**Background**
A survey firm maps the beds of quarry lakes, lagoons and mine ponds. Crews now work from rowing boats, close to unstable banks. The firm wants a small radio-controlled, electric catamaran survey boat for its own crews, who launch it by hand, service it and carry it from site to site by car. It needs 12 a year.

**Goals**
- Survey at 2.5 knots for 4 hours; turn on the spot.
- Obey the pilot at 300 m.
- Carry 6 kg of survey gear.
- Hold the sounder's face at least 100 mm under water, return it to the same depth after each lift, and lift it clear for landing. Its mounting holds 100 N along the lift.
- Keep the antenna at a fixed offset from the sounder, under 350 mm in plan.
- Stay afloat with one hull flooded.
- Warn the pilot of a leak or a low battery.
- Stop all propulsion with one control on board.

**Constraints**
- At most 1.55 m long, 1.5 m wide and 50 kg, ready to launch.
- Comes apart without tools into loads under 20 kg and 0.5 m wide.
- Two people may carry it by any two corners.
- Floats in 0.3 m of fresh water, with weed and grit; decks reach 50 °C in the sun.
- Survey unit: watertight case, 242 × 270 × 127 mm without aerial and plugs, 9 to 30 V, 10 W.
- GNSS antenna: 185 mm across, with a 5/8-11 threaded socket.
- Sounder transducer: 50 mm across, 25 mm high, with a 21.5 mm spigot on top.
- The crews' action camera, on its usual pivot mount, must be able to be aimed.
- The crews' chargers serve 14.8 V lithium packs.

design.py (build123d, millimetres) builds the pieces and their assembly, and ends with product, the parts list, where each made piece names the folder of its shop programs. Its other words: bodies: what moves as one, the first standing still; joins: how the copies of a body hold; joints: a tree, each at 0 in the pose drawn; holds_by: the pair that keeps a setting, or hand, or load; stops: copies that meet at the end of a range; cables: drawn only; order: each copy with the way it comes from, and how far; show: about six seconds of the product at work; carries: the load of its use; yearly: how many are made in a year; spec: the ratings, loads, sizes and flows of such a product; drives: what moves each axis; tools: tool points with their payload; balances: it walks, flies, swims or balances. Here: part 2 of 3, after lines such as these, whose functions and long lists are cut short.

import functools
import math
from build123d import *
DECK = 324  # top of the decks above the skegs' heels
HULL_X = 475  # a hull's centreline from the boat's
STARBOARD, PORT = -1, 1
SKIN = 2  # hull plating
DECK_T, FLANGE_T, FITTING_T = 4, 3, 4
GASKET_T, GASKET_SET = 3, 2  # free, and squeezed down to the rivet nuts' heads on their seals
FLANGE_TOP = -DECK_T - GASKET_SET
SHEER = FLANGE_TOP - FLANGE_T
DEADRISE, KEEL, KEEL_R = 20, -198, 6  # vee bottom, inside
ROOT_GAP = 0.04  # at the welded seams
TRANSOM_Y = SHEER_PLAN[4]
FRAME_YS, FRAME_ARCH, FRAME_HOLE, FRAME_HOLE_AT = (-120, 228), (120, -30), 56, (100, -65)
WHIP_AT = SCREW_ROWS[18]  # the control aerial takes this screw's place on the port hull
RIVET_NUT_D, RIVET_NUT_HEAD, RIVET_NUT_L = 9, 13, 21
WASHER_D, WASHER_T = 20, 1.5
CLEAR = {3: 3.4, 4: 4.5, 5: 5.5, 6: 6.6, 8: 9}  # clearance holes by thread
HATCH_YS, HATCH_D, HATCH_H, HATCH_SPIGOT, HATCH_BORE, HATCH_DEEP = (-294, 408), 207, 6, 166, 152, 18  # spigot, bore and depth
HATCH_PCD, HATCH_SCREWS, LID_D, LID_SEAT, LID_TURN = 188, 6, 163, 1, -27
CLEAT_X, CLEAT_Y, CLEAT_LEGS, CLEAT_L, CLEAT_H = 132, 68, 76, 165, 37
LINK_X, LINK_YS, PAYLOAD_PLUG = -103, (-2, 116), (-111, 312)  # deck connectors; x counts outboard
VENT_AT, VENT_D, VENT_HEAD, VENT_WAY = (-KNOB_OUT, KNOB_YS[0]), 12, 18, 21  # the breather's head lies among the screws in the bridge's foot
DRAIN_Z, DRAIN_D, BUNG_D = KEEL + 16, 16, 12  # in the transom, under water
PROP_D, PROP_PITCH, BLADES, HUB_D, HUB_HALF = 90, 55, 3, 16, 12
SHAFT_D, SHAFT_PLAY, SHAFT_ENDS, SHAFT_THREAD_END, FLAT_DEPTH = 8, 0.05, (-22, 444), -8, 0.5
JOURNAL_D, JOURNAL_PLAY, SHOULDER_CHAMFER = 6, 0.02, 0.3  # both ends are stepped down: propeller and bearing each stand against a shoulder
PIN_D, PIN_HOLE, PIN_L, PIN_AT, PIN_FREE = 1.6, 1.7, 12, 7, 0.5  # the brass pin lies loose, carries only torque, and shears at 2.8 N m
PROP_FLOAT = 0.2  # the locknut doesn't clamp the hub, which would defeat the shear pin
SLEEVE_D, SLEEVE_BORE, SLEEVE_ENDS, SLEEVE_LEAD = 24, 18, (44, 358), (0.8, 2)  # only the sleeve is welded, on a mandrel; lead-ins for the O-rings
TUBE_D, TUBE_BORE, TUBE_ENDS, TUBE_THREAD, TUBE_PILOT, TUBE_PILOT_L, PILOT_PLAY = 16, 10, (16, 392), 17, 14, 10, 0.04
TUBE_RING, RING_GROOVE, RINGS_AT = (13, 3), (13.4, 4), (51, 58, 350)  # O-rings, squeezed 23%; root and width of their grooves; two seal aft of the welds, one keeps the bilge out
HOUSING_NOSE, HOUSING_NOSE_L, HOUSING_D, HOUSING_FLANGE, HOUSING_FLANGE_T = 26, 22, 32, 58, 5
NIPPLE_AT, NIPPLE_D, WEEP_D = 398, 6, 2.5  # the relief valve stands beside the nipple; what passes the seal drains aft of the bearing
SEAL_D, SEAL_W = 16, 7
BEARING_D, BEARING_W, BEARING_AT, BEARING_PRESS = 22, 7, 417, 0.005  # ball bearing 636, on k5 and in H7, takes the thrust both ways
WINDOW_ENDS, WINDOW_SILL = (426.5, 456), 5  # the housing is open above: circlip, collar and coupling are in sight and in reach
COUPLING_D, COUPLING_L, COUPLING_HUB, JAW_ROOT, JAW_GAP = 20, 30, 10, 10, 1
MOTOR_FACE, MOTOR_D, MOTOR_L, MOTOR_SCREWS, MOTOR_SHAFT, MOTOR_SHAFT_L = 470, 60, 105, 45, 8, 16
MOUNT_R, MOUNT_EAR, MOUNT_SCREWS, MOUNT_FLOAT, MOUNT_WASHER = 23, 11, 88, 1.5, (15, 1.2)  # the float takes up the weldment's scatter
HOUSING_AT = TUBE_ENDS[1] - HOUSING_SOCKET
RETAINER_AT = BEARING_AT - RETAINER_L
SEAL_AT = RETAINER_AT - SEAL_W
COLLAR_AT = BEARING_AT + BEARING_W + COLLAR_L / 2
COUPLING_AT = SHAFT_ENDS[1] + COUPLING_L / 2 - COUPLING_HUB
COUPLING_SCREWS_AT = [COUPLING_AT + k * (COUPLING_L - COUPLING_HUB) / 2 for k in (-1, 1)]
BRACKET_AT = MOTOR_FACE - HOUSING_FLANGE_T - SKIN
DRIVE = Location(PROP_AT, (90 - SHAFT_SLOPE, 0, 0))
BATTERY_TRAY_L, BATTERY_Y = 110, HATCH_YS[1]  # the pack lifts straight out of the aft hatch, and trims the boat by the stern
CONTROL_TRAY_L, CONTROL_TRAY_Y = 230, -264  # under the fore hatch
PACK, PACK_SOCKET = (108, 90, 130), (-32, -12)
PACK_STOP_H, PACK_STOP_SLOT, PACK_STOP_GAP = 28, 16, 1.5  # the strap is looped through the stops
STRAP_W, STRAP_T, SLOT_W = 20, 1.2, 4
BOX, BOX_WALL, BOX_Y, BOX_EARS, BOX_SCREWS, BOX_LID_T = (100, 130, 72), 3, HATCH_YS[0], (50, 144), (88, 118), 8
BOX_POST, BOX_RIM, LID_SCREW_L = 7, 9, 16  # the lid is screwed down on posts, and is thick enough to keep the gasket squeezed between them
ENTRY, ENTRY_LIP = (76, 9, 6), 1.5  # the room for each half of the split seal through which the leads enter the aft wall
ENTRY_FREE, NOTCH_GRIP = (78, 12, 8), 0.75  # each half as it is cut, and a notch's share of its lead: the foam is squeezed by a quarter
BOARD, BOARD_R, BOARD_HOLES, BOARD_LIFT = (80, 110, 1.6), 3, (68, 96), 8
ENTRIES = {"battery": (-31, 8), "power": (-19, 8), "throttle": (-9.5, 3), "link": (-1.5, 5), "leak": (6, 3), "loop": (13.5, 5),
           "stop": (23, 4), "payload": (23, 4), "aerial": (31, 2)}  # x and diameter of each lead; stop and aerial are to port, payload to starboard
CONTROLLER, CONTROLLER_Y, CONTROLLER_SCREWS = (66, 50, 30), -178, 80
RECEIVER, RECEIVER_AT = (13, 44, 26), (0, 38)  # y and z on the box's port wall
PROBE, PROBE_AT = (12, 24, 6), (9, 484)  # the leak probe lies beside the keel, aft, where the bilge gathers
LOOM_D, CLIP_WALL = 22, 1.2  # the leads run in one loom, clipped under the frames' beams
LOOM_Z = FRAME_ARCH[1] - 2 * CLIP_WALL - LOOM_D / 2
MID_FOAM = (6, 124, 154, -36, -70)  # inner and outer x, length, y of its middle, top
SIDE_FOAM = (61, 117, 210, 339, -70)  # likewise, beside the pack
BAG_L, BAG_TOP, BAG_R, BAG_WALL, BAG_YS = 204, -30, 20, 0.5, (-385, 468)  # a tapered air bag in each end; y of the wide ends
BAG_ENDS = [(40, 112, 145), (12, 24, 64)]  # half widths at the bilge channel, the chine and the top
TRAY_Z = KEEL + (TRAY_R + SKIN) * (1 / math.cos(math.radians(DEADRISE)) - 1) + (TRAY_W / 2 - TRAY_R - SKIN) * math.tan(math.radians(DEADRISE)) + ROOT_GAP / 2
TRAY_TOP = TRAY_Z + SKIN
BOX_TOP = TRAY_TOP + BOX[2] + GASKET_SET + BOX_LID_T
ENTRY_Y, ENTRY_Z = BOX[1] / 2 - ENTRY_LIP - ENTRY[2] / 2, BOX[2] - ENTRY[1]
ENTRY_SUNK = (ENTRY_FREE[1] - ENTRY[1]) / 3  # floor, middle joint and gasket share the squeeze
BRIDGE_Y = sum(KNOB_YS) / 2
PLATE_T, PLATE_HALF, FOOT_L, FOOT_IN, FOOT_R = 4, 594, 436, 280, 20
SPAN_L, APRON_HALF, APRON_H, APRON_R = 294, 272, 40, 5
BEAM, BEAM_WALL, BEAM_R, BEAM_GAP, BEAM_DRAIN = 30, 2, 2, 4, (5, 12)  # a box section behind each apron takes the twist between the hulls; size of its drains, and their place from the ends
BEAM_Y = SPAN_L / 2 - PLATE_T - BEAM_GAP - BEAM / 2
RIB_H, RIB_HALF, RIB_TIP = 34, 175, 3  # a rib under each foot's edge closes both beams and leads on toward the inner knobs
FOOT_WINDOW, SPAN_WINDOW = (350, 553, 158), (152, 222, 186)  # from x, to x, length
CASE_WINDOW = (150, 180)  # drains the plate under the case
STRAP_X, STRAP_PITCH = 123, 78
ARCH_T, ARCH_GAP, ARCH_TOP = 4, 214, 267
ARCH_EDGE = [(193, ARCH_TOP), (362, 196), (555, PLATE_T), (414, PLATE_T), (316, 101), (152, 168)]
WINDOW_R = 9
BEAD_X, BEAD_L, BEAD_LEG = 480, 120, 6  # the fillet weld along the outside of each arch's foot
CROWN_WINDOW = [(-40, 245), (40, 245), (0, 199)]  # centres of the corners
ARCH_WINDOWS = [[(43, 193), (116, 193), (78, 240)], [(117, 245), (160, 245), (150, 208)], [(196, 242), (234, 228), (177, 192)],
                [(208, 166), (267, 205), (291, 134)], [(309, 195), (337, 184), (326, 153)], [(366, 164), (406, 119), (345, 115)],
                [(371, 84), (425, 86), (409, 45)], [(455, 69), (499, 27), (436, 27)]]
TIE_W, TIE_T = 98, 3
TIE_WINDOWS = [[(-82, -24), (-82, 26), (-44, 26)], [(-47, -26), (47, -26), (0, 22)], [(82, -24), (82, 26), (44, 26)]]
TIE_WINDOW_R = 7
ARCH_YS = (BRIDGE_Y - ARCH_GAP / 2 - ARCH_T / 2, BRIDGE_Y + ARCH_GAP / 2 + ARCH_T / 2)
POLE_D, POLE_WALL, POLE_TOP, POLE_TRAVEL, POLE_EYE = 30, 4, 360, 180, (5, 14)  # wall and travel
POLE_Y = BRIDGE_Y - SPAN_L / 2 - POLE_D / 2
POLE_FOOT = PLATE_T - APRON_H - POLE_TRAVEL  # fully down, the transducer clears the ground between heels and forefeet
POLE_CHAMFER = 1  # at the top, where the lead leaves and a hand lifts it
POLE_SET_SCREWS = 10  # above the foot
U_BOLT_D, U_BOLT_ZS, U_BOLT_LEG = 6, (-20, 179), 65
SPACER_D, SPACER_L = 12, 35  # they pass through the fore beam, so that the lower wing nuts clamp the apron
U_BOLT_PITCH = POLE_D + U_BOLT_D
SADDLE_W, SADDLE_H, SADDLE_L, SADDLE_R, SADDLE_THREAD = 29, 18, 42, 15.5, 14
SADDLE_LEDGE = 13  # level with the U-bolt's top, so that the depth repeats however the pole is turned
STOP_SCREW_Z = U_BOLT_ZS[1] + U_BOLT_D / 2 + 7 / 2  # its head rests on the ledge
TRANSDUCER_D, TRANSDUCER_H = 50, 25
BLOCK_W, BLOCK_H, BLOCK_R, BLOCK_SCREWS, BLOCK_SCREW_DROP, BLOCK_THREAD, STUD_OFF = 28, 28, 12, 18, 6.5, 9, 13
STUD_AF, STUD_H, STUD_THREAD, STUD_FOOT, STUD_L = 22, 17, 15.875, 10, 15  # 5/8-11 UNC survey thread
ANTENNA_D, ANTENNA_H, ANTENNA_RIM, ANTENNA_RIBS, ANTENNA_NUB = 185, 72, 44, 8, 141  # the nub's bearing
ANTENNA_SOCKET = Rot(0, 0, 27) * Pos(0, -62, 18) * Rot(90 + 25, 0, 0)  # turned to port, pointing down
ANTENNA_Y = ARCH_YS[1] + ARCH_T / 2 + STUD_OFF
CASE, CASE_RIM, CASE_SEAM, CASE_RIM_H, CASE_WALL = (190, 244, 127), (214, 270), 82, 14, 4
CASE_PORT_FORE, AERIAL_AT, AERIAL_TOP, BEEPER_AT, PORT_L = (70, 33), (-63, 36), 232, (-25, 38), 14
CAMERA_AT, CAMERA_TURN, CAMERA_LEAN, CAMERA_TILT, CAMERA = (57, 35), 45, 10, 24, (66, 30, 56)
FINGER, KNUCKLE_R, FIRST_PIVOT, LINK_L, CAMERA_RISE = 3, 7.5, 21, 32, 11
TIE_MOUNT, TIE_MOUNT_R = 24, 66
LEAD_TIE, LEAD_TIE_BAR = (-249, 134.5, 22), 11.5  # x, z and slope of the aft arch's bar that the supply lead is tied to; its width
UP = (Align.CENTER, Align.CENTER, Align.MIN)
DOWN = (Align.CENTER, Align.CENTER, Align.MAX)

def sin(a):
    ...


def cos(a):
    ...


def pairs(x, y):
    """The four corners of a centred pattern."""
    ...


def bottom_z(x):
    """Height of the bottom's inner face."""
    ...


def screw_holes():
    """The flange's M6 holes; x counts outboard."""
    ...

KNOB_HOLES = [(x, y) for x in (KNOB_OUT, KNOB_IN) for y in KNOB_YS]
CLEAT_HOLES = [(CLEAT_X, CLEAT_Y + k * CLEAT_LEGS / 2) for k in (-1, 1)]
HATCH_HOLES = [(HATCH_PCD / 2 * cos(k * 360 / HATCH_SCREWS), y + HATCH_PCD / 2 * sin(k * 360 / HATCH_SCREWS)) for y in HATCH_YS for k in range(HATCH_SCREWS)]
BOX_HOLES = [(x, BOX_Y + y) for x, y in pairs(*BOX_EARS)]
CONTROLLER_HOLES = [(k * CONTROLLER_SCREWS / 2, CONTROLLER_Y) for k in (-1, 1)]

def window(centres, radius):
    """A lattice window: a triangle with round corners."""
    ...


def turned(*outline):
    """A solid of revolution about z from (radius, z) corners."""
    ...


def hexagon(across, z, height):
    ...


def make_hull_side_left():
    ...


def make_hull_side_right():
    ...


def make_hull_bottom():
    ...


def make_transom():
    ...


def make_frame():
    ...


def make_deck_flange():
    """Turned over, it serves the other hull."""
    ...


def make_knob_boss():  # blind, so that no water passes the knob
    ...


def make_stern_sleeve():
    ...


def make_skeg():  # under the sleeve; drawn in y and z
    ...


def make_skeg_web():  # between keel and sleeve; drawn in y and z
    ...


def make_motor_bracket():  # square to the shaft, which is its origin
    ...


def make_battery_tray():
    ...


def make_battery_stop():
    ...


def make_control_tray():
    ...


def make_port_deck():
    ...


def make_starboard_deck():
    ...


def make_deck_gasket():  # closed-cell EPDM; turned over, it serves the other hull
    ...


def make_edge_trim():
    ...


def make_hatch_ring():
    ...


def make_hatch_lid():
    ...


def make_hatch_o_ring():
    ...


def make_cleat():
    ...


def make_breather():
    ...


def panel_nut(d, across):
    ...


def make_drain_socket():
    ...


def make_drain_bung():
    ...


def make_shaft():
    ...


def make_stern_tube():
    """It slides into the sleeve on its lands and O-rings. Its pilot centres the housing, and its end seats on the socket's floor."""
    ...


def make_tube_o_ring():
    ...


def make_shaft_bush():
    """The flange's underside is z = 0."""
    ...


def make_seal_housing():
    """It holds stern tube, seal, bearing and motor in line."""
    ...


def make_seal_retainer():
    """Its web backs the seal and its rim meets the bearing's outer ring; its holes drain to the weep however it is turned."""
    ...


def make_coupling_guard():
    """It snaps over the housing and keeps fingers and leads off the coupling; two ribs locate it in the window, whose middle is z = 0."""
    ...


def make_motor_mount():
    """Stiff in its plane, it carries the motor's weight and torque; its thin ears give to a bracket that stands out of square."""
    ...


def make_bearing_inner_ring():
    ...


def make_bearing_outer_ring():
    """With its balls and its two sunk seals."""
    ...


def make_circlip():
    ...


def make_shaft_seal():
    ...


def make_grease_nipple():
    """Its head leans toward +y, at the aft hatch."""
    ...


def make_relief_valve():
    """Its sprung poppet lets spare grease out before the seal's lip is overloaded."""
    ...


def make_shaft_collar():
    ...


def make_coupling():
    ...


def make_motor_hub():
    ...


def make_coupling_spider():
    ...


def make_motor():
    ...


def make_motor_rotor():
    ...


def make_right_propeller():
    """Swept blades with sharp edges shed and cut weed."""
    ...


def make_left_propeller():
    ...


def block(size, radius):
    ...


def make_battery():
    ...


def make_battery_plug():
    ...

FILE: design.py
def strap(inside, buckle_z):
    """Webbing closed round the given outline in x and z, with its buckle on top."""
    with BuildPart() as band:
        with BuildSketch(Plane.XZ):
            Polygon(*inside, align=None)
            offset(amount=STRAP_T)
            Polygon(*inside, align=None, mode=Mode.SUBTRACT)
        extrude(amount=STRAP_W / 2, both=True)
        with Locations((0, 0, buckle_z + STRAP_T / 2)):
            Box(32, STRAP_W + 5, 7, align=UP)
    return band.part


def make_battery_strap():
    """Each end is sewn into a loop round the bar of a stop; it stays there when the pack is out."""
    face, bar, low = PACK[1] / 2, PACK[1] / 2 + PACK_STOP_GAP + SKIN, PACK_STOP_SLOT + SLOT_W / 2
    with BuildPart() as band:
        with BuildSketch(Plane.XZ):
            Polygon((0, PACK[2]), (face, PACK[2]), (face, low - STRAP_T), (bar + STRAP_T, low - STRAP_T), (bar + STRAP_T, PACK_STOP_H + 1),
                    (face + STRAP_T, PACK_STOP_H + 12), (face + STRAP_T, PACK[2] + STRAP_T), (0, PACK[2] + STRAP_T), align=None)
            Polygon((face + STRAP_T, low), (bar, low), (bar, PACK_STOP_H + 0.5), (face + STRAP_T, PACK_STOP_H + 8), align=None, mode=Mode.SUBTRACT)
            mirror(about=Plane.YZ)
        extrude(amount=STRAP_W / 2, both=True)
        with Locations((0, 0, PACK[2] + STRAP_T / 2)):
            Box(32, STRAP_W + 5, 7, align=UP)
    return band.part


def make_control_box():
    with BuildPart() as box:
        with BuildSketch():
            RectangleRounded(BOX[0], BOX[1], 6)
        extrude(amount=BOX[2])
        with BuildSketch():
            RectangleRounded(BOX_EARS[0] + 16, BOX_EARS[1] + 12, 5)
        extrude(amount=BOX_WALL)
        with BuildSketch(Plane.XY.offset(BOX_WALL)):
            RectangleRounded(BOX[0] - 2 * BOX_WALL, BOX[1] - 2 * BOX_WALL, 3)
            with Locations(*[(x + math.copysign(2, x), y + math.copysign(2, y)) for x, y in pairs(*BOX_SCREWS)]):
                RectangleRounded(12, 12, 4, mode=Mode.SUBTRACT)
        extrude(amount=BOX[2], mode=Mode.SUBTRACT)
        with Locations((0, ENTRY_Y, BOX[2])):  # the entry: a pocket for the seal, and a window through its lips
            Box(BOX_SCREWS[0] - 6, BOX_RIM, 2 * ENTRY[1] + BOX_WALL, align=DOWN)
            Box(ENTRY[0], ENTRY[2], 2 * ENTRY[1], align=DOWN, mode=Mode.SUBTRACT)
            Box(ENTRY[0] - 4, BOX_RIM, 2 * ENTRY[1] - 4, align=DOWN, mode=Mode.SUBTRACT)
        with Locations(*pairs(*BOARD_HOLES)):
            Cylinder(4, BOARD_LIFT, align=UP)
            with Locations((0, 0, BOARD_LIFT)):
                Hole(2, 6.5)  # for heat-set inserts
        with Locations(*[(x, y, BOX[2] + GASKET_SET) for x, y in pairs(*BOX_SCREWS)]):
            Cylinder(BOX_POST / 2, GASKET_SET, align=DOWN)
            Hole(2, LID_SCREW_L - BOX_LID_T + 2)
        with Locations(*[(x, y, BOX_WALL) for x, y in pairs(*BOX_EARS)]):
            Hole(CLEAR[4] / 2)
    return box.part


def make_box_lid():
    with BuildPart() as lid:
        with BuildSketch():
            RectangleRounded(BOX[0], BOX[1], 6)
            with Locations(*pairs(*BOX_SCREWS)):
                Circle(CLEAR[3] / 2, mode=Mode.SUBTRACT)
        extrude(amount=BOX_LID_T)
    return lid.part


def make_box_gasket():
    with BuildPart() as gasket:
        with BuildSketch():
            RectangleRounded(BOX[0], BOX[1], 6)
            RectangleRounded(BOX[0] - 2 * BOX_RIM, BOX[1] - 2 * BOX_RIM, 12, mode=Mode.SUBTRACT)
            with Locations(*pairs(*BOX_SCREWS)):
                Circle(BOX_POST / 2 + 0.2, mode=Mode.SUBTRACT)
        extrude(amount=GASKET_T)
    return gasket.part


def entry_half(leads):
    """Drawn free; the leads are laid in with their plugs on, and the lid squeezes the other half down on them."""
    with BuildPart() as seal:
        with BuildSketch():
            Rectangle(ENTRY_FREE[0], ENTRY_FREE[1], align=(Align.CENTER, Align.MAX))
            for x, d in {ENTRIES[lead] for lead in leads}:
                with Locations((x, 0)):
                    Circle(NOTCH_GRIP * d / 2, mode=Mode.SUBTRACT)
        extrude(amount=ENTRY_FREE[2] / 2, both=True)
    return seal.part


def make_entry_seal():
    return entry_half(ENTRIES)


def make_starboard_entry_seal():
    """This hull has no aerial, so its seal has no notch for one."""
    return entry_half(lead for lead in ENTRIES if lead != "aerial")


def make_lid_screw():  # DIN 464
    return turned((0, -LID_SCREW_L), (1.5, -LID_SCREW_L), (1.5, 0), (3, 0), (3, 5), (6, 5), (6, 7.5), (0, 7.5))


def make_loom_clip():
    """It grips the frame's edge, which is z = 0."""
    with BuildPart() as clip:
        with Locations((0, 0, -CLIP_WALL)):
            Box(12, SKIN + 2 * CLIP_WALL, 11, align=UP)
        with Locations(Location((0, 0, LOOM_Z - FRAME_ARCH[1]), (90, 0, 0))):
            Cylinder(LOOM_D / 2 + CLIP_WALL + 0.3, SKIN + 2 * CLIP_WALL)
            Hole(LOOM_D / 2)
        Box(12, SKIN, 11, align=UP, mode=Mode.SUBTRACT)
    return clip.part


def make_hull_board():
    with BuildPart() as board:
        with BuildSketch():
            RectangleRounded(BOARD[0], BOARD[1], BOARD_R)
            with Locations(*pairs(*BOARD_HOLES)):
                Circle(1.6, mode=Mode.SUBTRACT)
        extrude(amount=BOARD[2])
    return board.part


def make_speed_controller():
    with BuildPart() as controller:
        Box(*CONTROLLER, align=UP)
        with BuildSketch():
            RectangleRounded(CONTROLLER_SCREWS + 12, CONTROLLER[1], 4)
            with GridLocations(CONTROLLER_SCREWS, 0, 2, 1):
                Circle(CLEAR[4] / 2, mode=Mode.SUBTRACT)
        extrude(amount=BOX_WALL)
        with Locations((0, 10, CONTROLLER[2])):
            with GridLocations(7, 0, 9, 1):
                Box(4, 30, 9, align=DOWN, mode=Mode.SUBTRACT)  # fins
    return controller.part


def make_receiver():
    return block(RECEIVER, 1.5)


def make_leak_probe():
    with BuildPart() as probe:
        Box(*PROBE, align=UP)
        with Locations(*[Location((k * 3, PROBE[1] / 2, 1.5), (-90, 0, 0)) for k in (-1, 1)]):
            Cylinder(0.75, 6, align=UP)  # electrodes
    return probe.part


def foam_section(inner, outer, length, y, top):
    return [(inner, bottom_z(inner)), (outer, bottom_z(outer)), (outer, top), (inner, top)]


def foam_strip(sizes):
    with BuildPart() as foam:
        with BuildSketch(Plane.XZ):
            Polygon(*foam_section(*sizes), align=None)
        extrude(amount=sizes[2] / 2, both=True)
    return foam.part


def make_mid_foam():  # the bilge drains between the pair
    return foam_strip(MID_FOAM)


def make_side_foam():
    return foam_strip(SIDE_FOAM)


def make_air_bag():
    """As it lies when blown up, its wide end at y = 0; the bilge drains under it."""
    with BuildPart() as bag:
        for inset, mode in ((0, Mode.ADD), (BAG_WALL, Mode.SUBTRACT)):
            for y, (channel_x, chine, top) in zip((inset, BAG_L - inset), BAG_ENDS):
                half = [(channel_x, bottom_z(channel_x) + inset), (chine - inset, bottom_z(chine) + inset), (top - 1.5 * inset, BAG_TOP - inset)]
                with BuildSketch(Plane.XZ.offset(-y)) as section:
                    Polygon(*half, *[(-x, z) for x, z in half[::-1]], align=None)
                    fillet(section.vertices().group_by(Axis.Y)[-1], BAG_R - inset)
            loft(ruled=True, mode=mode)
        with Locations(Location((0, 0, BAG_TOP - 10), (90, 0, 0))):
            Cylinder(5, 8, align=UP)  # valve
    return bag.part


# ================================================================ bridge
def make_bridge_plate():
    flat = SPAN_L / 2 - APRON_R - PLATE_T  # the aprons' bends start here
    with BuildPart() as plate:
        with BuildSketch():
            with GridLocations(PLATE_HALF + FOOT_IN, 0, 2, 1):
                RectangleRounded(PLATE_HALF - FOOT_IN, FOOT_L, FOOT_R)
            Rectangle(2 * FOOT_IN, 2 * flat)
            with GridLocations(FOOT_IN + APRON_HALF, 2 * flat, 2, 2):
                Circle((FOOT_IN - APRON_HALF) / 2, mode=Mode.SUBTRACT)  # bend reliefs
            for start, end, length in (FOOT_WINDOW, SPAN_WINDOW):
                with GridLocations(start + end, 0, 2, 1):
                    RectangleRounded(end - start, length, 3, mode=Mode.SUBTRACT)
            RectangleRounded(*CASE_WINDOW, 10, mode=Mode.SUBTRACT)
            with GridLocations(2 * STRAP_X + SLOT_W, STRAP_PITCH, 2, 2):
                SlotCenterToCenter(STRAP_W + 2, SLOT_W, rotation=90, mode=Mode.SUBTRACT)
            covered = [(x, y) for x, y in screw_holes() + [VENT_AT] if HULL_X + x < PLATE_HALF and abs(y - BRIDGE_Y) < FOOT_L / 2]
            for holes, d in ((KNOB_HOLES, CLEAR[8]), (covered, WASHER_D + 2)):
                with Locations(*[(side * (HULL_X + x), y - BRIDGE_Y) for x, y in holes for side in (STARBOARD, PORT)]):
                    Circle(d / 2, mode=Mode.SUBTRACT)
        extrude(amount=PLATE_T)
        with BuildSketch(Plane.YZ):
            with Locations((flat, -APRON_R)):
                Circle(APRON_R + PLATE_T)
                Circle(APRON_R, mode=Mode.SUBTRACT)
                Rectangle(10, 10, align=(Align.MIN, Align.MIN), mode=Mode.INTERSECT)
        extrude(amount=APRON_HALF, both=True)
        with BuildSketch(Plane.XZ.offset(-SPAN_L / 2)) as apron:
            with Locations((0, -APRON_R)):
                Rectangle(2 * APRON_HALF, APRON_H - PLATE_T - APRON_R, align=(Align.CENTER, Align.MAX))
            fillet(apron.vertices().group_by(Axis.Y)[0], 3)
        extrude(amount=PLATE_T)
        mirror(plate.part.split(Plane.XZ.offset(-flat), Keep.BOTTOM), about=Plane.XZ)
        with BuildSketch(Plane.XZ.offset(SPAN_L / 2)):
            with Locations((0, U_BOLT_ZS[0])):
                with GridLocations(U_BOLT_PITCH, 0, 2, 1):
                    Circle(CLEAR[6] / 2)
        extrude(amount=-PLATE_T, mode=Mode.SUBTRACT)
    return plate.part


def make_cross_beam():  # its top is z = 0; in the aft one the spacers' holes are vents
    with BuildPart() as beam:
        with BuildSketch(Plane.YZ):
            with Locations((0, -BEAM / 2)):
                RectangleRounded(BEAM, BEAM, BEAM_R)
                Rectangle(BEAM - 2 * BEAM_WALL, BEAM - 2 * BEAM_WALL, mode=Mode.SUBTRACT)
        extrude(amount=FOOT_IN, both=True)
        with Locations(*[(k * U_BOLT_PITCH / 2, 0, U_BOLT_ZS[0]) for k in (-1, 1)]):
            Cylinder(SPACER_D / 2 + 0.5, BEAM, rotation=(90, 0, 0), mode=Mode.SUBTRACT)
        with Locations(*[(k * (FOOT_IN - BEAM_DRAIN[1]), 0, -BEAM) for k in (-1, 1)]):
            Cylinder(BEAM_DRAIN[0] / 2, BEAM_WALL, align=UP, mode=Mode.SUBTRACT)
    return beam.part


def make_bridge_rib():  # drawn in y and z
    half = [(RIB_HALF, 0), (RIB_HALF, -RIB_TIP), (BEAM_Y + BEAM / 2 + BEAM_GAP, -RIB_H)]
    with BuildPart() as rib:
        with BuildSketch() as outline:
            Polygon(*[(-y, z) for y, z in half], *half[::-1], align=None)
            fillet(outline.vertices().group_by(Axis.Y)[0], 6)
        extrude(amount=PLATE_T / 2, both=True)
    return rib.part


def make_weld_bead():
    """In the corner of arch (y = 0) and plate (z = 0); its ripples are left off."""
    with BuildPart() as bead:
        with BuildSketch(Plane.YZ):
            with BuildLine():
                Polyline((0, BEAD_LEG), (0, 0), (BEAD_LEG, 0))
                RadiusArc((BEAD_LEG, 0), (0, BEAD_LEG), -1.5 * BEAD_LEG)
            make_face()
        extrude(amount=BEAD_L / 2, both=True)
    return bead.part


def arch(holes):
    with BuildPart() as lattice:
        with BuildSketch():
            Polygon(*[(-x, z) for x, z in ARCH_EDGE], *ARCH_EDGE[::-1], align=None)
            for centres in [CROWN_WINDOW] + [[(k * x, z) for x, z in corners] for corners in ARCH_WINDOWS for k in (1, -1)]:
                add(window(centres, WINDOW_R), mode=Mode.SUBTRACT)
            for x, z, d in holes:
                with Locations((x, z)):
                    Circle(d / 2, mode=Mode.SUBTRACT)
        extrude(amount=ARCH_T / 2, both=True)
    return lattice.part


def make_fore_arch():
    return arch([(k * U_BOLT_PITCH / 2, U_BOLT_ZS[1], CLEAR[5 + abs(k)]) for k in (-1, 0, 1)])


def make_aft_arch():
    return arch([(k * BLOCK_SCREWS / 2, ARCH_TOP - BLOCK_SCREW_DROP, CLEAR[4]) for k in (-1, 1)])


def make_lattice_tie():
    with BuildPart() as tie:
        with BuildSketch():
            Rectangle(ARCH_GAP, TIE_W)
            for centres in TIE_WINDOWS:
                add(window(centres, TIE_WINDOW_R), mode=Mode.SUBTRACT)
        extrude(amount=TIE_T / 2, both=True)
    return tie.part


# ================================================================ sounder pole
def make_pole():
    """Its foot is z = 0."""
    length = POLE_TOP - POLE_FOOT
    with BuildPart() as pole:
        Cylinder(POLE_D / 2, length, align=UP)
        Hole(POLE_D / 2 - POLE_WALL)
        chamfer(pole.edges().group_by(Axis.Z)[-1], POLE_CHAMFER)
        with Locations((0, 0, POLE_SET_SCREWS)):
            Cylinder(2, POLE_D + 2, rotation=(0, 90, 0), mode=Mode.SUBTRACT)
        with Locations((0, 0, STOP_SCREW_Z - POLE_FOOT)):
            Cylinder(2, POLE_D, rotation=(-90, 0, 0), align=UP, mode=Mode.SUBTRACT)
        with Locations((0, 0, length - POLE_EYE[1])):  # for a lanyard
            Cylinder(POLE_EYE[0] / 2, POLE_D + 2, rotation=(0, 90, 0), mode=Mode.SUBTRACT)
    return pole.part


SADDLE_SEAT = ARCH_YS[0] - ARCH_T / 2 - POLE_Y  # from the arch to the pole's axis


def make_pole_saddle():
    """Its back, on the arch, is y = 0."""
    with BuildPart() as saddle:
        with BuildSketch():
            Rectangle(SADDLE_W, SADDLE_L, align=(Align.CENTER, Align.MAX))
            with Locations((0, POLE_D / 2 - SADDLE_SEAT - SADDLE_R)):
                Circle(SADDLE_R, mode=Mode.SUBTRACT)
        extrude(amount=SADDLE_H / 2, both=True)
        with Locations((0, -SADDLE_L, U_BOLT_D / 2)):
            Box(SADDLE_W, 2 * SADDLE_LEDGE, SADDLE_H, align=UP, mode=Mode.SUBTRACT)
        Cylinder(2.5, SADDLE_THREAD, rotation=(90, 0, 0), align=UP, mode=Mode.SUBTRACT)
        Cylinder(2.1, SADDLE_THREAD + 4, rotation=(90, 0, 0), align=UP, mode=Mode.SUBTRACT)
    return saddle.part


def make_u_bolt_spacer():
    return turned((3.2, 0), (SPACER_D / 2, 0), (SPACER_D / 2, SPACER_L), (3.2, SPACER_L))


def make_long_u_bolt():
    r, leg = U_BOLT_PITCH / 2, U_BOLT_LEG
    with BuildPart() as bolt:
        with BuildLine():
            Line((-r, leg), (-r, 0))
            ThreePointArc((-r, 0), (0, -r), (r, 0))
            Line((r, 0), (r, leg))
        with BuildSketch(Plane.XZ.offset(-leg)):
            with Locations((-r, 0)):
                Circle(U_BOLT_D / 2)
        sweep()
    return bolt.part


def make_transducer():
    r, groove = POLE_D / 2 - POLE_WALL - 0.25, POLE_D / 2 - 6
    with BuildPart() as transducer:
        Cylinder(TRANSDUCER_D / 2, TRANSDUCER_H, align=DOWN)
        fillet(transducer.edges().sort_by(Axis.Z)[0], 6)
        add(turned((0, 0), (r, 0), (r, POLE_SET_SCREWS - 3), (groove, POLE_SET_SCREWS - 3), (groove, POLE_SET_SCREWS + 3),
                   (r, POLE_SET_SCREWS + 3), (r, 29), (r - 1, 30), (0, 30)))
    return transducer.part


BAND_Z, LEAD_D, LEAD_BEARING = 328, 6, -20
LEAD_AT = ((POLE_D + LEAD_D + 0.4) / 2 * cos(LEAD_BEARING), (POLE_D + LEAD_D + 0.4) / 2 * sin(LEAD_BEARING))


def make_pole_band():
    """Tape that holds the sounder lead to the pole."""
    with BuildPart() as band:
        with BuildSketch():
            for grow, mode in ((0.6, Mode.ADD), (0, Mode.SUBTRACT)):
                Circle(POLE_D / 2 + grow, mode=mode)
                with Locations(Location((LEAD_AT[0] / 2, LEAD_AT[1] / 2), LEAD_BEARING)):
                    SlotCenterToCenter(math.hypot(*LEAD_AT), LEAD_D + 0.6 + 2 * grow, mode=mode)
        extrude(amount=9, both=True)
    return band.part


# ================================================================ GNSS antenna
def make_antenna_block():
    """The stud's axis is z; the top is z = 0."""
    with BuildPart() as mount:
        with BuildSketch() as outline:
            with Locations((0, -STUD_OFF)):
                Rectangle(BLOCK_W, 2 * STUD_OFF, align=(Align.CENTER, Align.MIN))
            fillet(outline.vertices().group_by(Axis.Y)[-1], BLOCK_R)
        extrude(amount=-BLOCK_H)
        Hole(STUD_FOOT / 2)
        with Locations(*[Location((k * BLOCK_SCREWS / 2, -STUD_OFF, -BLOCK_SCREW_DROP), (90, 0, 0)) for k in (-1, 1)]):
            Hole(2, BLOCK_THREAD)
            Hole(3.3 / 2, BLOCK_THREAD + 3)
    return mount.part


STUD_RELIEFS = (3, 4)  # widths under the M10 and the 5/8 thread


def make_antenna_stud():
    foot, head, top = STUD_FOOT / 2, STUD_THREAD / 2, STUD_H + STUD_L
    with BuildPart() as stud:
        add(hexagon(STUD_AF, 0, STUD_H))
        add(turned((0, -STUD_L), (foot - 1, -STUD_L), (foot, 1 - STUD_L), (foot, -STUD_RELIEFS[0]), (foot - 1.1, -STUD_RELIEFS[0]), (foot - 1.1, 0), (0, 0)))
        add(turned((0, STUD_H), (head - 1.6, STUD_H), (head - 1.6, STUD_H + STUD_RELIEFS[1]), (head, STUD_H + STUD_RELIEFS[1]), (head, top - 1.5), (head - 1.5, top), (0, top)))
    return stud.part


def make_antenna_base():
    r = ANTENNA_D / 2
    with BuildPart() as base:
        add(turned((0, 0), (34, 0), (42, 4), (50, 20), (72, 28), (r - 3, ANTENNA_RIM - 7), (r - 1, ANTENNA_RIM - 2), (0, ANTENNA_RIM - 2)))
        for k in range(ANTENNA_RIBS):
            with BuildSketch(Plane.XZ.rotated((0, 0, k * 360 / ANTENNA_RIBS))):
                Polygon((38, 4), (46, 6), (60, 25), (38, 25), align=None)
            extrude(amount=1.5, both=True)
        Cylinder(STUD_THREAD / 2, STUD_L + 4, align=UP, mode=Mode.SUBTRACT)
        with Locations(ANTENNA_SOCKET):
            Cylinder(5.5, 20, align=DOWN)  # TNC socket
        with Locations(Rot(0, 0, ANTENNA_NUB) * Pos(r + 8, 0, ANTENNA_RIM - 7) * Rot(0, 90, 0)):
            Cylinder(4, 20, align=DOWN)
    return base.part


def make_antenna_seal():
    r, half = ANTENNA_D / 2, 2.4  # squeezed to 2 between base and dome
    return turned((r - 8, ANTENNA_RIM - half), (r, ANTENNA_RIM - half), (r, ANTENNA_RIM + half), (r - 8, ANTENNA_RIM + half))


def make_antenna_dome():
    r, low = ANTENNA_D / 2 - 1, ANTENNA_RIM + 2
    with BuildPart() as dome:
        with BuildSketch(Plane.XZ):
            with BuildLine():
                Polyline((0, ANTENNA_H), (0, low), (r, low), (r, low + 3))
                rim = RadiusArc((r, low + 3), (r - 7, low + 12), -10)
                TangentArc((0, ANTENNA_H), rim @ 1, tangent=(1, 0))
            make_face()
        revolve(axis=Axis.Z)
    return dome.part


# ================================================================ survey unit in its yellow case: handle to starboard, hinges to port
CASE_RIBS = (62, 102)  # the pairs that guard latches and hinges
CASE_RIM_R, HANDLE_Z, LID_TAPER = 20, 16, 12

def case_ribs(z0, z1, lean):
    """Upright ribs on the latch and hinge walls; lean draws their top (+) or foot (-) in."""
    wall, out = CASE[0] / 2 - 10, CASE_RIM[0] / 2 + 14
    with BuildPart() as ribs:
        for y in [k * y for y in CASE_RIBS for k in (-1, 1)]:
            with BuildSketch(Plane.XZ.offset(y)):
                for k in (-1, 1):
                    corners = [(wall, z0), (out, z0), (out, z1 - lean), (wall - 8, z1)] if lean > 0 else [(wall, z0), (wall + 14, z0), (out, z0 - lean), (out, z1), (wall, z1)]
                    Polygon(*[(k * x, z) for x, z in corners][::k], align=None)
            extrude(amount=2.5, both=True)
    return ribs.part


def padlock_lugs(height):
    """At the seam, beside the latches' outer ribs."""
    wall, out, end = CASE_RIM[0] / 2, CASE_RIM[0] / 2 + 14, CASE_RIM[1] / 2
    with BuildPart() as lugs:
        with BuildSketch(Plane.XY.offset(CASE_SEAM)):
            Polygon((-out, CASE_RIBS[1]), (CASE_RIM_R - wall, CASE_RIBS[1]), (CASE_RIM_R - wall, end - 2), (-wall, end - 2), (-out, end - 16), align=None)
            with Locations((-wall - 5, end - 20)):
                Circle(3.5, mode=Mode.SUBTRACT)
            mirror(about=Plane.XZ)
        extrude(amount=height, dir=(0, 0, 1))
    return lugs.part


def make_case_base():
    with BuildPart() as base:
        with BuildSketch():
            RectangleRounded(CASE[0], CASE[1], 18)
        extrude(amount=CASE_SEAM)
        fillet(base.edges().group_by(Axis.Z)[0], 10)
        with BuildSketch(Plane.XY.offset(CASE_SEAM)):
            RectangleRounded(*CASE_RIM, CASE_RIM_R)
        extrude(amount=-CASE_RIM_H)
        chamfer(base.faces().sort_by(Axis.Z)[-1].edges(), 1)
        add(case_ribs(12, CASE_SEAM, -24))
        add(padlock_lugs(-5))
        with BuildSketch(Plane.YZ.offset(-CASE[0] / 2)):  # the handle, folded down
            with Locations((0, HANDLE_Z - 6)):
                RectangleRounded(96, 56, 10, align=(Align.CENTER, Align.MIN))
            with Locations((0, HANDLE_Z + 8)):
                RectangleRounded(72, 60, 5, align=(Align.CENTER, Align.MIN), mode=Mode.SUBTRACT)
        extrude(amount=-17)
        with BuildSketch(Plane.XY.offset(CASE_WALL)):
            RectangleRounded(CASE[0] - 2 * CASE_WALL - 6, CASE[1] - 2 * CASE_WALL - 6, 12)
        extrude(amount=CASE_SEAM, mode=Mode.SUBTRACT)
    return base.part


def make_case_lid():
    shoulder = CASE_SEAM + CASE_RIM_H
    with BuildPart() as lid:
        with BuildSketch(Plane.XY.offset(shoulder)):
            RectangleRounded(CASE[0] + 12, CASE[1] + 12, 22)
        extrude(amount=CASE[2] - 3 - shoulder, taper=LID_TAPER)
        fillet(lid.edges().group_by(Axis.Z)[-1], 14)
        with BuildSketch(Plane.XY.offset(CASE_SEAM)):
            RectangleRounded(*CASE_RIM, CASE_RIM_R)
        extrude(amount=CASE_RIM_H)
        chamfer(lid.faces().sort_by(Axis.Z)[0].edges(), 1)
        add(case_ribs(CASE_SEAM, CASE[2] - 8, 22))
        add(padlock_lugs(5))
        with BuildSketch(Plane.XZ):  # raised panel under the straps
            with Locations((0, shoulder)):
                RectangleRounded(CASE[0] - 6, CASE[2] - shoulder, 12, align=(Align.CENTER, Align.MIN))
        extrude(amount=CASE_RIBS[0], both=True)
        with Locations(*[(x, y, shoulder) for x, y in pairs(80, CASE[1] + 12)]):
            Box(4, 10, 10, align=UP)
        with Locations(*[(-CASE_RIM[0] / 2 - 0.2, k * sum(CASE_RIBS) / 2, shoulder + 2) for k in (-1, 1)]):  # latches
            Box(9, CASE_RIBS[1] - CASE_RIBS[0] - 6, 52, align=(Align.MAX, Align.CENTER, Align.MAX))
            Box(22, CASE_RIBS[1] - CASE_RIBS[0] - 6, 6)
        with BuildSketch(Plane.XY.offset(CASE_SEAM)):
            RectangleRounded(CASE[0] - 2 * CASE_WALL - 6, CASE[1] - 2 * CASE_WALL - 6, 12)
        extrude(amount=CASE[2] - CASE_SEAM - 12, mode=Mode.SUBTRACT)
    return lid.part


def make_survey_electronics():  # sounder, GNSS and radio cards in one chassis
    with BuildPart() as chassis:
        Box(CASE[0] - 30, CASE[1] - 50, 3, align=UP)
        with Locations((0, 0, 22), (0, 0, 44)):
            Box(CASE[0] - 40, CASE[1] - 70, 1.6, align=UP)
        with Locations(*pairs(CASE[0] - 52, CASE[1] - 82)):
            Cylinder(3, 48, align=UP)
        with Locations((-30, -30, 3), (30, 35, 23), (0, -35, 45)):
            Box(60, 80, 12, align=UP)
    return chassis.part


def make_case_socket():
    with BuildPart() as socket:
        add(turned((0, 0), (10, 0), (10, 2), (7, 2), (7, 5), (8.5, 5), (8.5, PORT_L - 1), (7.5, PORT_L), (0, PORT_L)))
    return socket.part


PLUG_L = 28


def make_case_plug():
    return turned((0, 0), (7.5, 0), (7.5, 11), (6, 12), (4, PLUG_L), (0, PLUG_L))


def make_purge_valve():
    with BuildPart() as valve:
        Cylinder(15, 10, align=UP)
        fillet(valve.edges().sort_by(Axis.Z)[-1], 3)
        with PolarLocations(15.5, 12):
            Cylinder(1.5, 10, align=UP, mode=Mode.SUBTRACT)
    return valve.part


def make_beeper():
    return turned((0, 0), (21, 0), (21, 3), (19, 5), (4, 5), (4, 4), (0, 4))


AERIAL_OFF, ELBOW_TOP = 27, 30


def make_aerial_elbow():
    """On the case's wall at y = 0."""
    with BuildPart() as elbow:
        Cylinder(11, 3, rotation=(90, 0, 0), align=UP)
        Cylinder(8, AERIAL_OFF, rotation=(90, 0, 0), align=UP)
        with Locations((0, -AERIAL_OFF, -10)):
            Cylinder(8.5, ELBOW_TOP + 10, align=UP)
        with Locations((0, -AERIAL_OFF, ELBOW_TOP)):
            Cylinder(10, 14, align=DOWN)
    return elbow.part


def make_telemetry_aerial():
    with BuildPart() as aerial:
        Cylinder(11, AERIAL_TOP - AERIAL_AT[1] - ELBOW_TOP, align=UP)
        fillet(aerial.edges().sort_by(Axis.Z)[-1], 6)
    return aerial.part


def make_dust_cap():
    return turned((0, 0), (2, 0), (2, -3), (7, -4), (8, -6), (8, -16), (6.5, -16), (6.5, -7), (0, -7))


def make_case_strap():
    half = [(STRAP_X, 0), (STRAP_X, PLATE_T), (CASE_RIM[0] / 2, PLATE_T + CASE_SEAM + CASE_RIM_H + 1), (CASE[0] / 2 + 1, PLATE_T + CASE[2] - 8), (CASE[0] / 2 - 9, PLATE_T + CASE[2])]
    return strap(half + [(-x, z) for x, z in half[::-1]], PLATE_T + CASE[2])


# ================================================================ action camera; the pivots lie along x, and the lens looks along -y
def fingers(count, z, reach):
    """The leaves of a pivot at height z, running toward z + reach; three leaves carry the nut."""
    with BuildPart() as leaves:
        for k in range(count):
            with BuildSketch(Plane.YZ.offset((2 * k - count + 1) * FINGER)):
                with Locations((0, z)):
                    Circle(KNUCKLE_R)
                with Locations((0, z + reach / 2)):
                    Rectangle(2 * KNUCKLE_R, abs(reach))
            extrude(amount=FINGER / 2, both=True)
        with Locations(Location((2.5 * FINGER, 0, z), (0, 90, 0))):
            if count == 3:
                Cylinder(5.5, 5, align=UP)
                Cylinder(2.5, 5, align=UP, mode=Mode.SUBTRACT)
            Cylinder(2.6, 5 * FINGER, align=DOWN, mode=Mode.SUBTRACT)
    return leaves.part


def make_camera_foot():
    with BuildPart() as foot:
        with BuildSketch():
            with Locations((0, 8)):
                RectangleRounded(30, 42, 6)
        extrude(amount=6)
        with BuildSketch(Plane.YZ):  # the buckle
            Polygon((-11, 6), (27, 6), (27, 10), (9, 13), (-11, 13), align=None)
        extrude(amount=12, both=True)
        add(fingers(3, FIRST_PIVOT, -9))
    return foot.part


def make_camera_link():
    with BuildPart() as link:
        with Locations((0, 0, LINK_L / 2)):
            Box(2 * KNUCKLE_R, 2 * KNUCKLE_R, LINK_L - 2 * KNUCKLE_R - 6)
        add(fingers(2, 0, KNUCKLE_R + 4))
        add(fingers(3, LINK_L, -KNUCKLE_R - 4), rotation=(0, 0, 90))
    return link.part


def make_thumb_screw():
    with BuildPart() as screw:
        add(turned((0, -20), (2.5, -20), (2.5, 0), (5, 0), (4.5, 18), (7, 24), (7, 31), (0, 31)))
        with Locations((0, 0, 22)):
            Box(21, 4, 9, align=UP)
            Box(4, 21, 9, align=UP)
    return screw.part


def latch_lug():
    with BuildPart() as lug:
        with Locations((0, -10, 0)):
            Box(10, 6, 4, align=UP)
        with Locations((0, -10, 2)):
            Cylinder(1, 10, rotation=(0, 90, 0), mode=Mode.SUBTRACT)  # the latch's pin
    return lug.part


def make_camera_housing():
    with BuildPart() as housing:
        with Locations((0, 0, CAMERA_RISE)):
            add(block(CAMERA, 5))
            Box(CAMERA[0] - 7, CAMERA[1] - 8, 4, align=UP)
        add(fingers(2, 0, CAMERA_RISE + 1))
        with Locations((12, -CAMERA[1] / 2 + 1, CAMERA_RISE + CAMERA[2] - 20)):
            Box(28, 8, 28, align=(Align.CENTER, Align.MAX, Align.CENTER))  # lens port
        with Locations((-CAMERA[0] / 2 + 1, 0, CAMERA_RISE + 16)):
            Cylinder(4, 5, rotation=(0, -90, 0), align=UP)
        with Locations((0, 0, CAMERA_RISE + CAMERA[2])):
            add(latch_lug())
    return housing.part


def make_camera_screen():
    with BuildPart() as screen:
        with BuildSketch(Plane.XZ):
            RectangleRounded(CAMERA[0] - 12, CAMERA[2] - 14, 3)
        extrude(amount=-1.5)
    return screen.part


def make_camera_latch():
    with BuildPart() as latch:
        add(block((40, CAMERA[1] + 2, 5), 1.5))
        add(latch_lug(), mode=Mode.SUBTRACT)
    return latch.part


def make_camera_lens():
    return turned((0, 0), (11, 0), (11, 1), (7, 2.5), (0, 3))


def make_tie_mount():
    with BuildPart() as mount:
        Box(TIE_MOUNT, TIE_MOUNT, 2, align=UP)
        with BuildSketch(Plane.XY.offset(2)):
            Rectangle(14, 14)
        extrude(amount=4, taper=20)
        with Locations((0, 0, 2)):
            Box(TIE_MOUNT, 5, 2, align=UP, mode=Mode.SUBTRACT)
            Box(5, TIE_MOUNT, 2, align=UP, mode=Mode.SUBTRACT)
    return mount.part


def make_cable_tie():
    """Round a bar of the arch and the lead behind it; the bar runs along z."""
    with BuildPart() as tie:
        with BuildSketch():
            RectangleRounded(LEAD_TIE_BAR + 2, ARCH_T + LEAD_D + 2.4, 1.5)
            Rectangle(LEAD_TIE_BAR, ARCH_T + LEAD_D + 0.4, mode=Mode.SUBTRACT)
        extrude(amount=1.25, both=True)
        with Locations((-LEAD_TIE_BAR / 2 - 0.5, 2, 0)):
            Box(3.6, 5, 4.7, align=(Align.MAX, Align.CENTER, Align.CENTER))
    return tie.part


# ================================================================ standard fasteners
def cap_screw(d, length):  # ISO 4762
    with BuildPart() as screw:
        Cylinder(d / 2, length, align=DOWN)
        Cylinder(0.75 * d + 0.5, d, align=UP)
        add(hexagon(d - 1, d / 2, d), mode=Mode.SUBTRACT)
    return screw.part


def button_screw(d, length, washer=None):  # ISO 7380
    seat = washer[1] if washer else 0
    with BuildPart() as screw:
        with BuildSketch(Plane.XZ):
            with BuildLine():
                rim = [(washer[0] / 2, 0), (washer[0] / 2, seat)] if washer else [(0.95 * d, 0)]
                Polyline((0.4 * d, seat + 0.55 * d), (0, seat + 0.55 * d), (0, seat - length), (d / 2, seat - length), (d / 2, 0), *rim, *[(0.95 * d, seat)] * bool(washer), (0.95 * d, seat + 0.08 * d))
                RadiusArc((0.95 * d, seat + 0.08 * d), (0.4 * d, seat + 0.55 * d), -d)
            make_face()
        revolve(axis=Axis.Z)
        add(hexagon(0.63 * d, seat + 0.2 * d, d), mode=Mode.SUBTRACT)
    return screw.part


def sunk_screw(d, length):  # ISO 10642
    with BuildPart() as screw:
        add(turned((0, -length), (d / 2, -length), (d / 2, -0.62 * d), (1.12 * d, 0), (0, 0)))
        add(hexagon(0.63 * d, -0.45 * d, d), mode=Mode.SUBTRACT)
    return screw.part


def set_screw(d, length):  # ISO 4026
    with BuildPart() as screw:
        add(turned((0, -length), (0.38 * d, -length), (d / 2, 0.12 * d - length), (d / 2, 0), (0, 0)))
        add(hexagon(d / 2, -1.5, 2), mode=Mode.SUBTRACT)
    return screw.part


def lock_nut(d, across, height, overall):  # ISO 10511
    with BuildPart() as nut:
        add(hexagon(across, 0, height))
        Cylinder(0.46 * across, overall, align=UP)
        Hole(d / 2)
    return nut.part


def rivet_nut(closed):
    floor = [(0, -RIVET_NUT_L), (0, 1 - RIVET_NUT_L), (3, 1 - RIVET_NUT_L)] if closed else [(3, -RIVET_NUT_L)]
    return turned(*floor, (3, -8), (3.6, -7), (3.6, GASKET_SET), (RIVET_NUT_HEAD / 2, GASKET_SET), (RIVET_NUT_HEAD / 2, 0), (RIVET_NUT_D / 2, 0), (RIVET_NUT_D / 2, -RIVET_NUT_L))


def make_mount_screw():
    with BuildPart() as screw:
        with Locations((0, 0, MOUNT_WASHER[1])):
            add(cap_screw(5, 12))
        Cylinder(MOUNT_WASHER[0] / 2, MOUNT_WASHER[1], align=UP)
    return screw.part


def make_wing_nut():  # DIN 315 M6
    with BuildPart() as nut:
        with BuildSketch(Plane.YZ) as wings:
            Polygon((-5, 2), (5, 2), (15, 11), (15, 15.6), (9, 15.6), (4.5, 7.8), (-4.5, 7.8), (-9, 15.6), (-15, 15.6), (-15, 11), align=None)
            fillet([v for v in wings.vertices() if v.Y > 10], 2.5)
        extrude(amount=1.2, both=True)
        Cone(6, 4.8, 7.8, align=UP)
        Hole(3)
    return nut.part


def clinch_nut(d, shank, body):
    return turned((d / 2, -0.9), (shank / 2, -0.9), (shank / 2, 0), (body / 2, 0), (body / 2, 2), (d / 2, 2))


def make_insert():
    return turned((1.5, -6), (2, -6), (2, 0), (1.5, 0))


def make_drive_pin():
    return turned((0, 0), (PIN_D / 2 - 0.2, 0), (PIN_D / 2, 0.2), (PIN_D / 2, PIN_L - 0.2), (PIN_D / 2 - 0.2, PIN_L), (0, PIN_L))


# ================================================================ places
SIDES = (STARBOARD, PORT)
HULLS = {side: Pos(side * HULL_X, 0, DECK) for side in SIDES}
BOAT = Pos(0, 0, DECK)
FLIP = Rot(180, 0, 0)
FACING_AFT, FACING_FORE = Rot(-90, 0, 0), Rot(90, 0, 0)
IN_KEEL_PLANE = Plane.YZ.location
CASE_PLACE = BOAT * Pos(0, BRIDGE_Y, PLATE_T)
POLE_PLACE = BOAT * Pos(0, POLE_Y, 0)
ANTENNA_PLACE = BOAT * Pos(0, ANTENNA_Y, ARCH_TOP + STUD_H)
CAMERA_LID = HULLS[STARBOARD] * Pos(0, HATCH_YS[0], HATCH_H)
CAMERA_FOOT = CAMERA_LID * Pos(*CAMERA_AT) * Rot(0, 0, CAMERA_TURN)
CAMERA_PIVOTS = [CAMERA_FOOT * Pos(0, 0, FIRST_PIVOT) * Rot(-CAMERA_LEAN, 0, 0) * Pos(0, 0, k * LINK_L) * Rot(0, 0, 90 * k) for k in range(3)]
CAMERA_PLACE = CAMERA_PIVOTS[2] * Rot(0, 0, 180) * Rot(CAMERA_TILT, 0, 0)
RECEIVER_PLACE = HULLS[PORT] * Pos(BOX[0] / 2 - BOX_WALL - RECEIVER[0] / 2, BOX_Y + RECEIVER_AT[0], TRAY_TOP + RECEIVER_AT[1])
PROBE_PLACE = Pos(*PROBE_AT, bottom_z(PROBE_AT[0])) * Rot(0, -DEADRISE, 0)
PAYLOAD_PLACE = HULLS[STARBOARD] * Pos(-PAYLOAD_PLUG[0], PAYLOAD_PLUG[1])
LEAD_TIE_PLACE = BOAT * Pos(LEAD_TIE[0], ARCH_YS[1] + LEAD_D / 2 + 0.2, LEAD_TIE[1]) * Rot(0, 90 - LEAD_TIE[2], 0)
PLUGGED = (0, 5, 6)  # the aft sockets for the antenna, the sounder and the supply


def in_hulls(*places):
    """The same places in both hulls, starboard first."""
    return [HULLS[side] * place for side in SIDES for place in places]


def on_decks(holes, z=0):
    """Places whose x counts outboard; holes may depend on the side."""
    return [HULLS[side] * Pos(side * x, y, z) for side in SIDES for x, y in (holes(side) if callable(holes) else holes)]


def on_shafts(*places):
    return in_hulls(*[DRIVE * place for place in places])


def deck_screws(side):
    return [hole for hole in screw_holes() if side == STARBOARD or hole != WHIP_AT]


def handed(z):
    """Places for a flat piece that is turned over for the starboard hull."""
    return [HULLS[side] * Pos(0, 0, z) * Rot(0, 90 - 90 * side, 0) for side in SIDES]


def radial(s, top):
    """A set screw's place on the shaft."""
    return Pos(0, top, s) * FACING_AFT


if __name__ == "__main__":
    def copies(places, piece):
        return [place * piece for place in places]

    flat = JOURNAL_D / 2 - FLAT_DEPTH
    box, pack = Pos(0, BOX_Y, TRAY_TOP), Pos(0, BATTERY_Y, TRAY_TOP)
    entry_halves = [box * Pos(0, ENTRY_Y, ENTRY_Z) * half * Pos(0, ENTRY_SUNK, 0) for half in (FACING_FORE, FACING_AFT)]
    drain = Pos(0, TRANSOM_Y + SKIN, DRAIN_Z) * FACING_AFT
    loop_ends, link_ends = (on_decks([(LINK_X, y)]) for y in LINK_YS)
    apron_back = POLE_D / 2 + PLATE_T
    u_bolt_backs = (apron_back + SPACER_L, SADDLE_SEAT + ARCH_T)
    assembly = Compound(children=[
        *copies(in_hulls(Pos()), make_hull_bottom()),  # Hull bottom
        *copies(in_hulls(Pos(ROOT_GAP, 0, 0)), make_hull_side_left()),  # Hull side left
        *copies(in_hulls(Pos(-ROOT_GAP, 0, 0)), make_hull_side_right()),  # Hull side right
        *copies(in_hulls(Pos()), make_transom()),  # Transom
        *copies(in_hulls(*[Pos(0, y, 0) * FACING_FORE for y in FRAME_YS]), make_frame()),  # Frame
        *copies(handed(SHEER + FLANGE_T / 2), make_deck_flange()),  # Deck flange
        *copies(on_decks(KNOB_HOLES, SHEER), make_knob_boss()),  # Knob boss
        *copies(on_shafts(Pos(0, 0, SLEEVE_ENDS[0])), make_stern_sleeve()),  # Stern sleeve
        *copies(in_hulls(IN_KEEL_PLANE), make_skeg()),  # Skeg
        *copies(in_hulls(IN_KEEL_PLANE), make_skeg_web()),  # Skeg web
        *copies(on_shafts(Pos(0, 0, BRACKET_AT)), make_motor_bracket()),  # Motor bracket
        *copies(on_shafts(*[Pos(k * MOUNT_SCREWS / 2, 0, BRACKET_AT - FITTING_T) * FLIP for k in (-1, 1)]), clinch_nut(5, 6.4, 8.7)),  # Bracket nut
        *copies(in_hulls(Pos(0, BATTERY_Y, TRAY_Z)), make_battery_tray()),  # Battery tray
        *copies(in_hulls(*[pack * Pos(0, k * (PACK[1] / 2 + PACK_STOP_GAP + SKIN / 2), 0) * FACING_FORE for k in (-1, 1)]), make_battery_stop()),  # Battery stop
        *copies(in_hulls(Pos(0, CONTROL_TRAY_Y, TRAY_Z)), make_control_tray()),  # Control tray
        *copies(in_hulls(*[Pos(x, y, TRAY_Z) * FLIP for x, y in BOX_HOLES + CONTROLLER_HOLES]), clinch_nut(4, 5.4, 7.9)),  # Clinch nut
        *copies(on_decks(lambda side: deck_screws(side) + CLEAT_HOLES, FLANGE_TOP), rivet_nut(closed=True)),  # Rivet nut
        HULLS[PORT] * Pos(*WHIP_AT, FLANGE_TOP) * rivet_nut(closed=False),  # Open rivet nut-1
        *copies(in_hulls(drain), make_drain_socket()),  # Drain socket
        *copies(in_hulls(drain * Pos(0, 0, -SKIN)), panel_nut(DRAIN_D, 22)),  # Drain nut
        *copies(in_hulls(drain * Pos(0, 0, 2.5)), make_drain_bung()),  # Drain bung

        *copies(on_shafts(Pos()), make_shaft()),  # Shaft
        *copies(on_shafts(Pos(0, 0, TUBE_ENDS[0])), make_stern_tube()),  # Stern tube
        *copies(on_shafts(*[Pos(0, 0, s) for s in RINGS_AT]), make_tube_o_ring()),  # Tube O-ring
        *copies(on_shafts(Pos(0, 0, TUBE_ENDS[0]) * FLIP), make_shaft_bush()),  # Shaft bush
        *copies(on_shafts(Pos(0, 0, HOUSING_AT)), make_seal_housing()),  # Seal housing
        *copies(on_shafts(Pos(0, 0, SEAL_AT + SEAL_W) * FLIP), make_shaft_seal()),  # Shaft seal
        *copies(on_shafts(radial(NIPPLE_AT, HOUSING_D / 2)), make_grease_nipple()),  # Grease nipple
        *copies(on_shafts(Rot(0, 0, -90) * radial(NIPPLE_AT, HOUSING_D / 2)), make_relief_valve()),  # Relief valve
        *copies(on_shafts(Pos(0, 0, RETAINER_AT)), make_seal_retainer()),  # Seal retainer
        *copies(on_shafts(Pos(0, 0, sum(WINDOW_ENDS) / 2)), make_coupling_guard()),  # Coupling guard
        *copies(on_shafts(Pos(0, 0, BEARING_AT)), make_bearing_inner_ring()),  # Bearing inner ring
        *copies(on_shafts(Pos(0, 0, BEARING_AT)), make_bearing_outer_ring()),  # Bearing outer ring
        *copies(on_shafts(Pos(0, 0, BEARING_AT + BEARING_W) * Rot(0, 0, 180)), make_circlip()),  # Circlip
        *copies(on_shafts(Pos(0, 0, COLLAR_AT)), make_shaft_collar()),  # Shaft collar
        *copies(on_shafts(radial(COLLAR_AT, flat + 4)), set_screw(4, 4)),  # Collar set screw
        *copies(on_shafts(Pos(0, 0, COUPLING_AT - COUPLING_L / 2)), make_coupling()),  # Coupling
        *copies(on_shafts(Pos(0, 0, COUPLING_AT)), make_coupling_spider()),  # Coupling spider
        *copies(on_shafts(Pos(0, 0, COUPLING_AT + COUPLING_L / 2) * Rot(0, 180, 0)), make_motor_hub()),  # Motor hub
        *copies(on_shafts(*[radial(s, r + 6) for s, r in zip(COUPLING_SCREWS_AT, (flat, MOTOR_SHAFT / 2 - FLAT_DEPTH))]), set_screw(4, 6)),  # Coupling set screw
        *copies(on_shafts(Pos(0, 0, MOTOR_FACE)), make_motor()),  # Motor
        *copies(on_shafts(Pos(0, 0, MOTOR_FACE)), make_motor_rotor()),  # Motor rotor
        *copies(on_shafts(Pos(0, 0, BRACKET_AT)), make_motor_mount()),  # Motor mount
        *copies(on_shafts(*[Pos(k * MOTOR_SCREWS / 2, 0, BRACKET_AT) * FLIP for k in (-1, 1)]), cap_screw(5, 16)),  # Motor screw
        *copies(on_shafts(*[Pos(k * MOUNT_SCREWS / 2, 0, BRACKET_AT + SKIN) for k in (-1, 1)]), make_mount_screw()),  # Mount screw
        *copies(on_shafts(radial(PIN_AT, -PIN_L / 2)), make_drive_pin()),  # Drive pin
        HULLS[STARBOARD] * DRIVE * make_right_propeller(),  # Right propeller-1
        HULLS[PORT] * DRIVE * make_left_propeller(),  # Left propeller-1
        *copies(on_shafts(Pos(0, 0, -HUB_HALF - PROP_FLOAT) * FLIP), lock_nut(6, 10, 5.2, 7)),  # Propeller nut

        *copies(in_hulls(pack), make_battery()),  # Battery
        *copies(in_hulls(pack * Pos(*PACK_SOCKET, PACK[2])), make_battery_plug()),  # Battery plug
        *copies(in_hulls(pack * Rot(0, 0, 90)), make_battery_strap()),  # Battery strap
        *copies(in_hulls(box), make_control_box()),  # Control box
        *copies(in_hulls(*[box * Pos(x, y, z) for size, z in ((BOARD_HOLES, BOARD_LIFT), (BOX_SCREWS, BOX[2] + GASKET_SET)) for x, y in pairs(*size)]), make_insert()),  # Insert
        *copies(in_hulls(box * Pos(0, 0, BOARD_LIFT)), make_hull_board()),  # Hull board
        *copies(in_hulls(*[box * Pos(x, y, BOARD_LIFT + BOARD[2]) for x, y in pairs(*BOARD_HOLES)]), button_screw(3, 6)),  # Board screw
        *copies([HULLS[PORT] * half for half in entry_halves], make_entry_seal()),  # Entry seal
        *copies([HULLS[STARBOARD] * half for half in entry_halves], make_starboard_entry_seal()),  # Starboard entry seal
        *copies(in_hulls(box * Pos(0, 0, BOX[2])), make_box_gasket()),  # Box gasket
        *copies(in_hulls(box * Pos(0, 0, BOX[2] + GASKET_SET)), make_box_lid()),  # Box lid
        *copies(in_hulls(*[Pos(x, BOX_Y + y, BOX_TOP) for x, y in pairs(*BOX_SCREWS)]), make_lid_screw()),  # Lid screw
        *copies(in_hulls(Pos(0, CONTROLLER_Y, TRAY_TOP)), make_speed_controller()),  # Speed controller
        *copies(in_hulls(*[Pos(x, y, TRAY_TOP + BOX_WALL) for x, y in BOX_HOLES + CONTROLLER_HOLES]), button_screw(4, 8)),  # Tray screw
        RECEIVER_PLACE * make_receiver(),  # Receiver-1
        *copies(in_hulls(PROBE_PLACE), make_leak_probe()),  # Leak probe
        *copies(in_hulls(*[Pos(0, y, FRAME_ARCH[1]) for y in FRAME_YS]), make_loom_clip()),  # Loom clip
        *copies(in_hulls(*[Pos(0, MID_FOAM[3], 0) * Rot(0, 0, a) for a in (0, 180)]), make_mid_foam()),  # Mid foam
        *copies(in_hulls(*[Pos(0, SIDE_FOAM[3], 0) * Rot(0, 0, a) for a in (0, 180)]), make_side_foam()),  # Side foam
        *copies(in_hulls(*[Pos(0, y, 0) * Rot(0, 0, a) for y, a in zip(BAG_YS, (180, 0))]), make_air_bag()),  # Air bag

        *copies(handed(FLANGE_TOP + GASKET_T / 2), make_deck_gasket()),  # Deck gasket
        HULLS[STARBOARD] * make_starboard_deck(),  # Starboard deck-1
        HULLS[PORT] * make_port_deck(),  # Port deck-1
        *copies(on_decks(deck_screws), button_screw(6, 25, (WASHER_D, WASHER_T))),  # Deck screw
        *copies(in_hulls(Pos(0, 0, SHEER + FLANGE_T / 2)), make_edge_trim()),  # Edge trim
        *copies(in_hulls(*[Pos(0, y, 0) for y in HATCH_YS]), make_hatch_ring()),  # Hatch ring
        *copies(in_hulls(*[Pos(0, y, LID_SEAT - 1) for y in HATCH_YS]), make_hatch_o_ring()),  # Hatch O-ring
        *copies(in_hulls(*[Pos(0, y, 0) * Rot(0, 0, LID_TURN) for y in HATCH_YS]), make_hatch_lid()),  # Hatch lid
        *copies(in_hulls(*[Pos(x, y, HATCH_H) for x, y in HATCH_HOLES]), sunk_screw(4, 16)),  # Hatch screw
        *copies(in_hulls(*[Pos(x, y, -DECK_T) * FLIP for x, y in HATCH_HOLES]), lock_nut(4, 7, 3.2, 5)),  # Hatch nut
        *copies(on_decks([(CLEAT_X, CLEAT_Y)]), make_cleat()),  # Cleat
        *copies(on_decks(CLEAT_HOLES, CLEAT_H), sunk_screw(6, 60)),  # Cleat screw
        *copies(on_decks([VENT_AT]), make_breather()),  # Breather
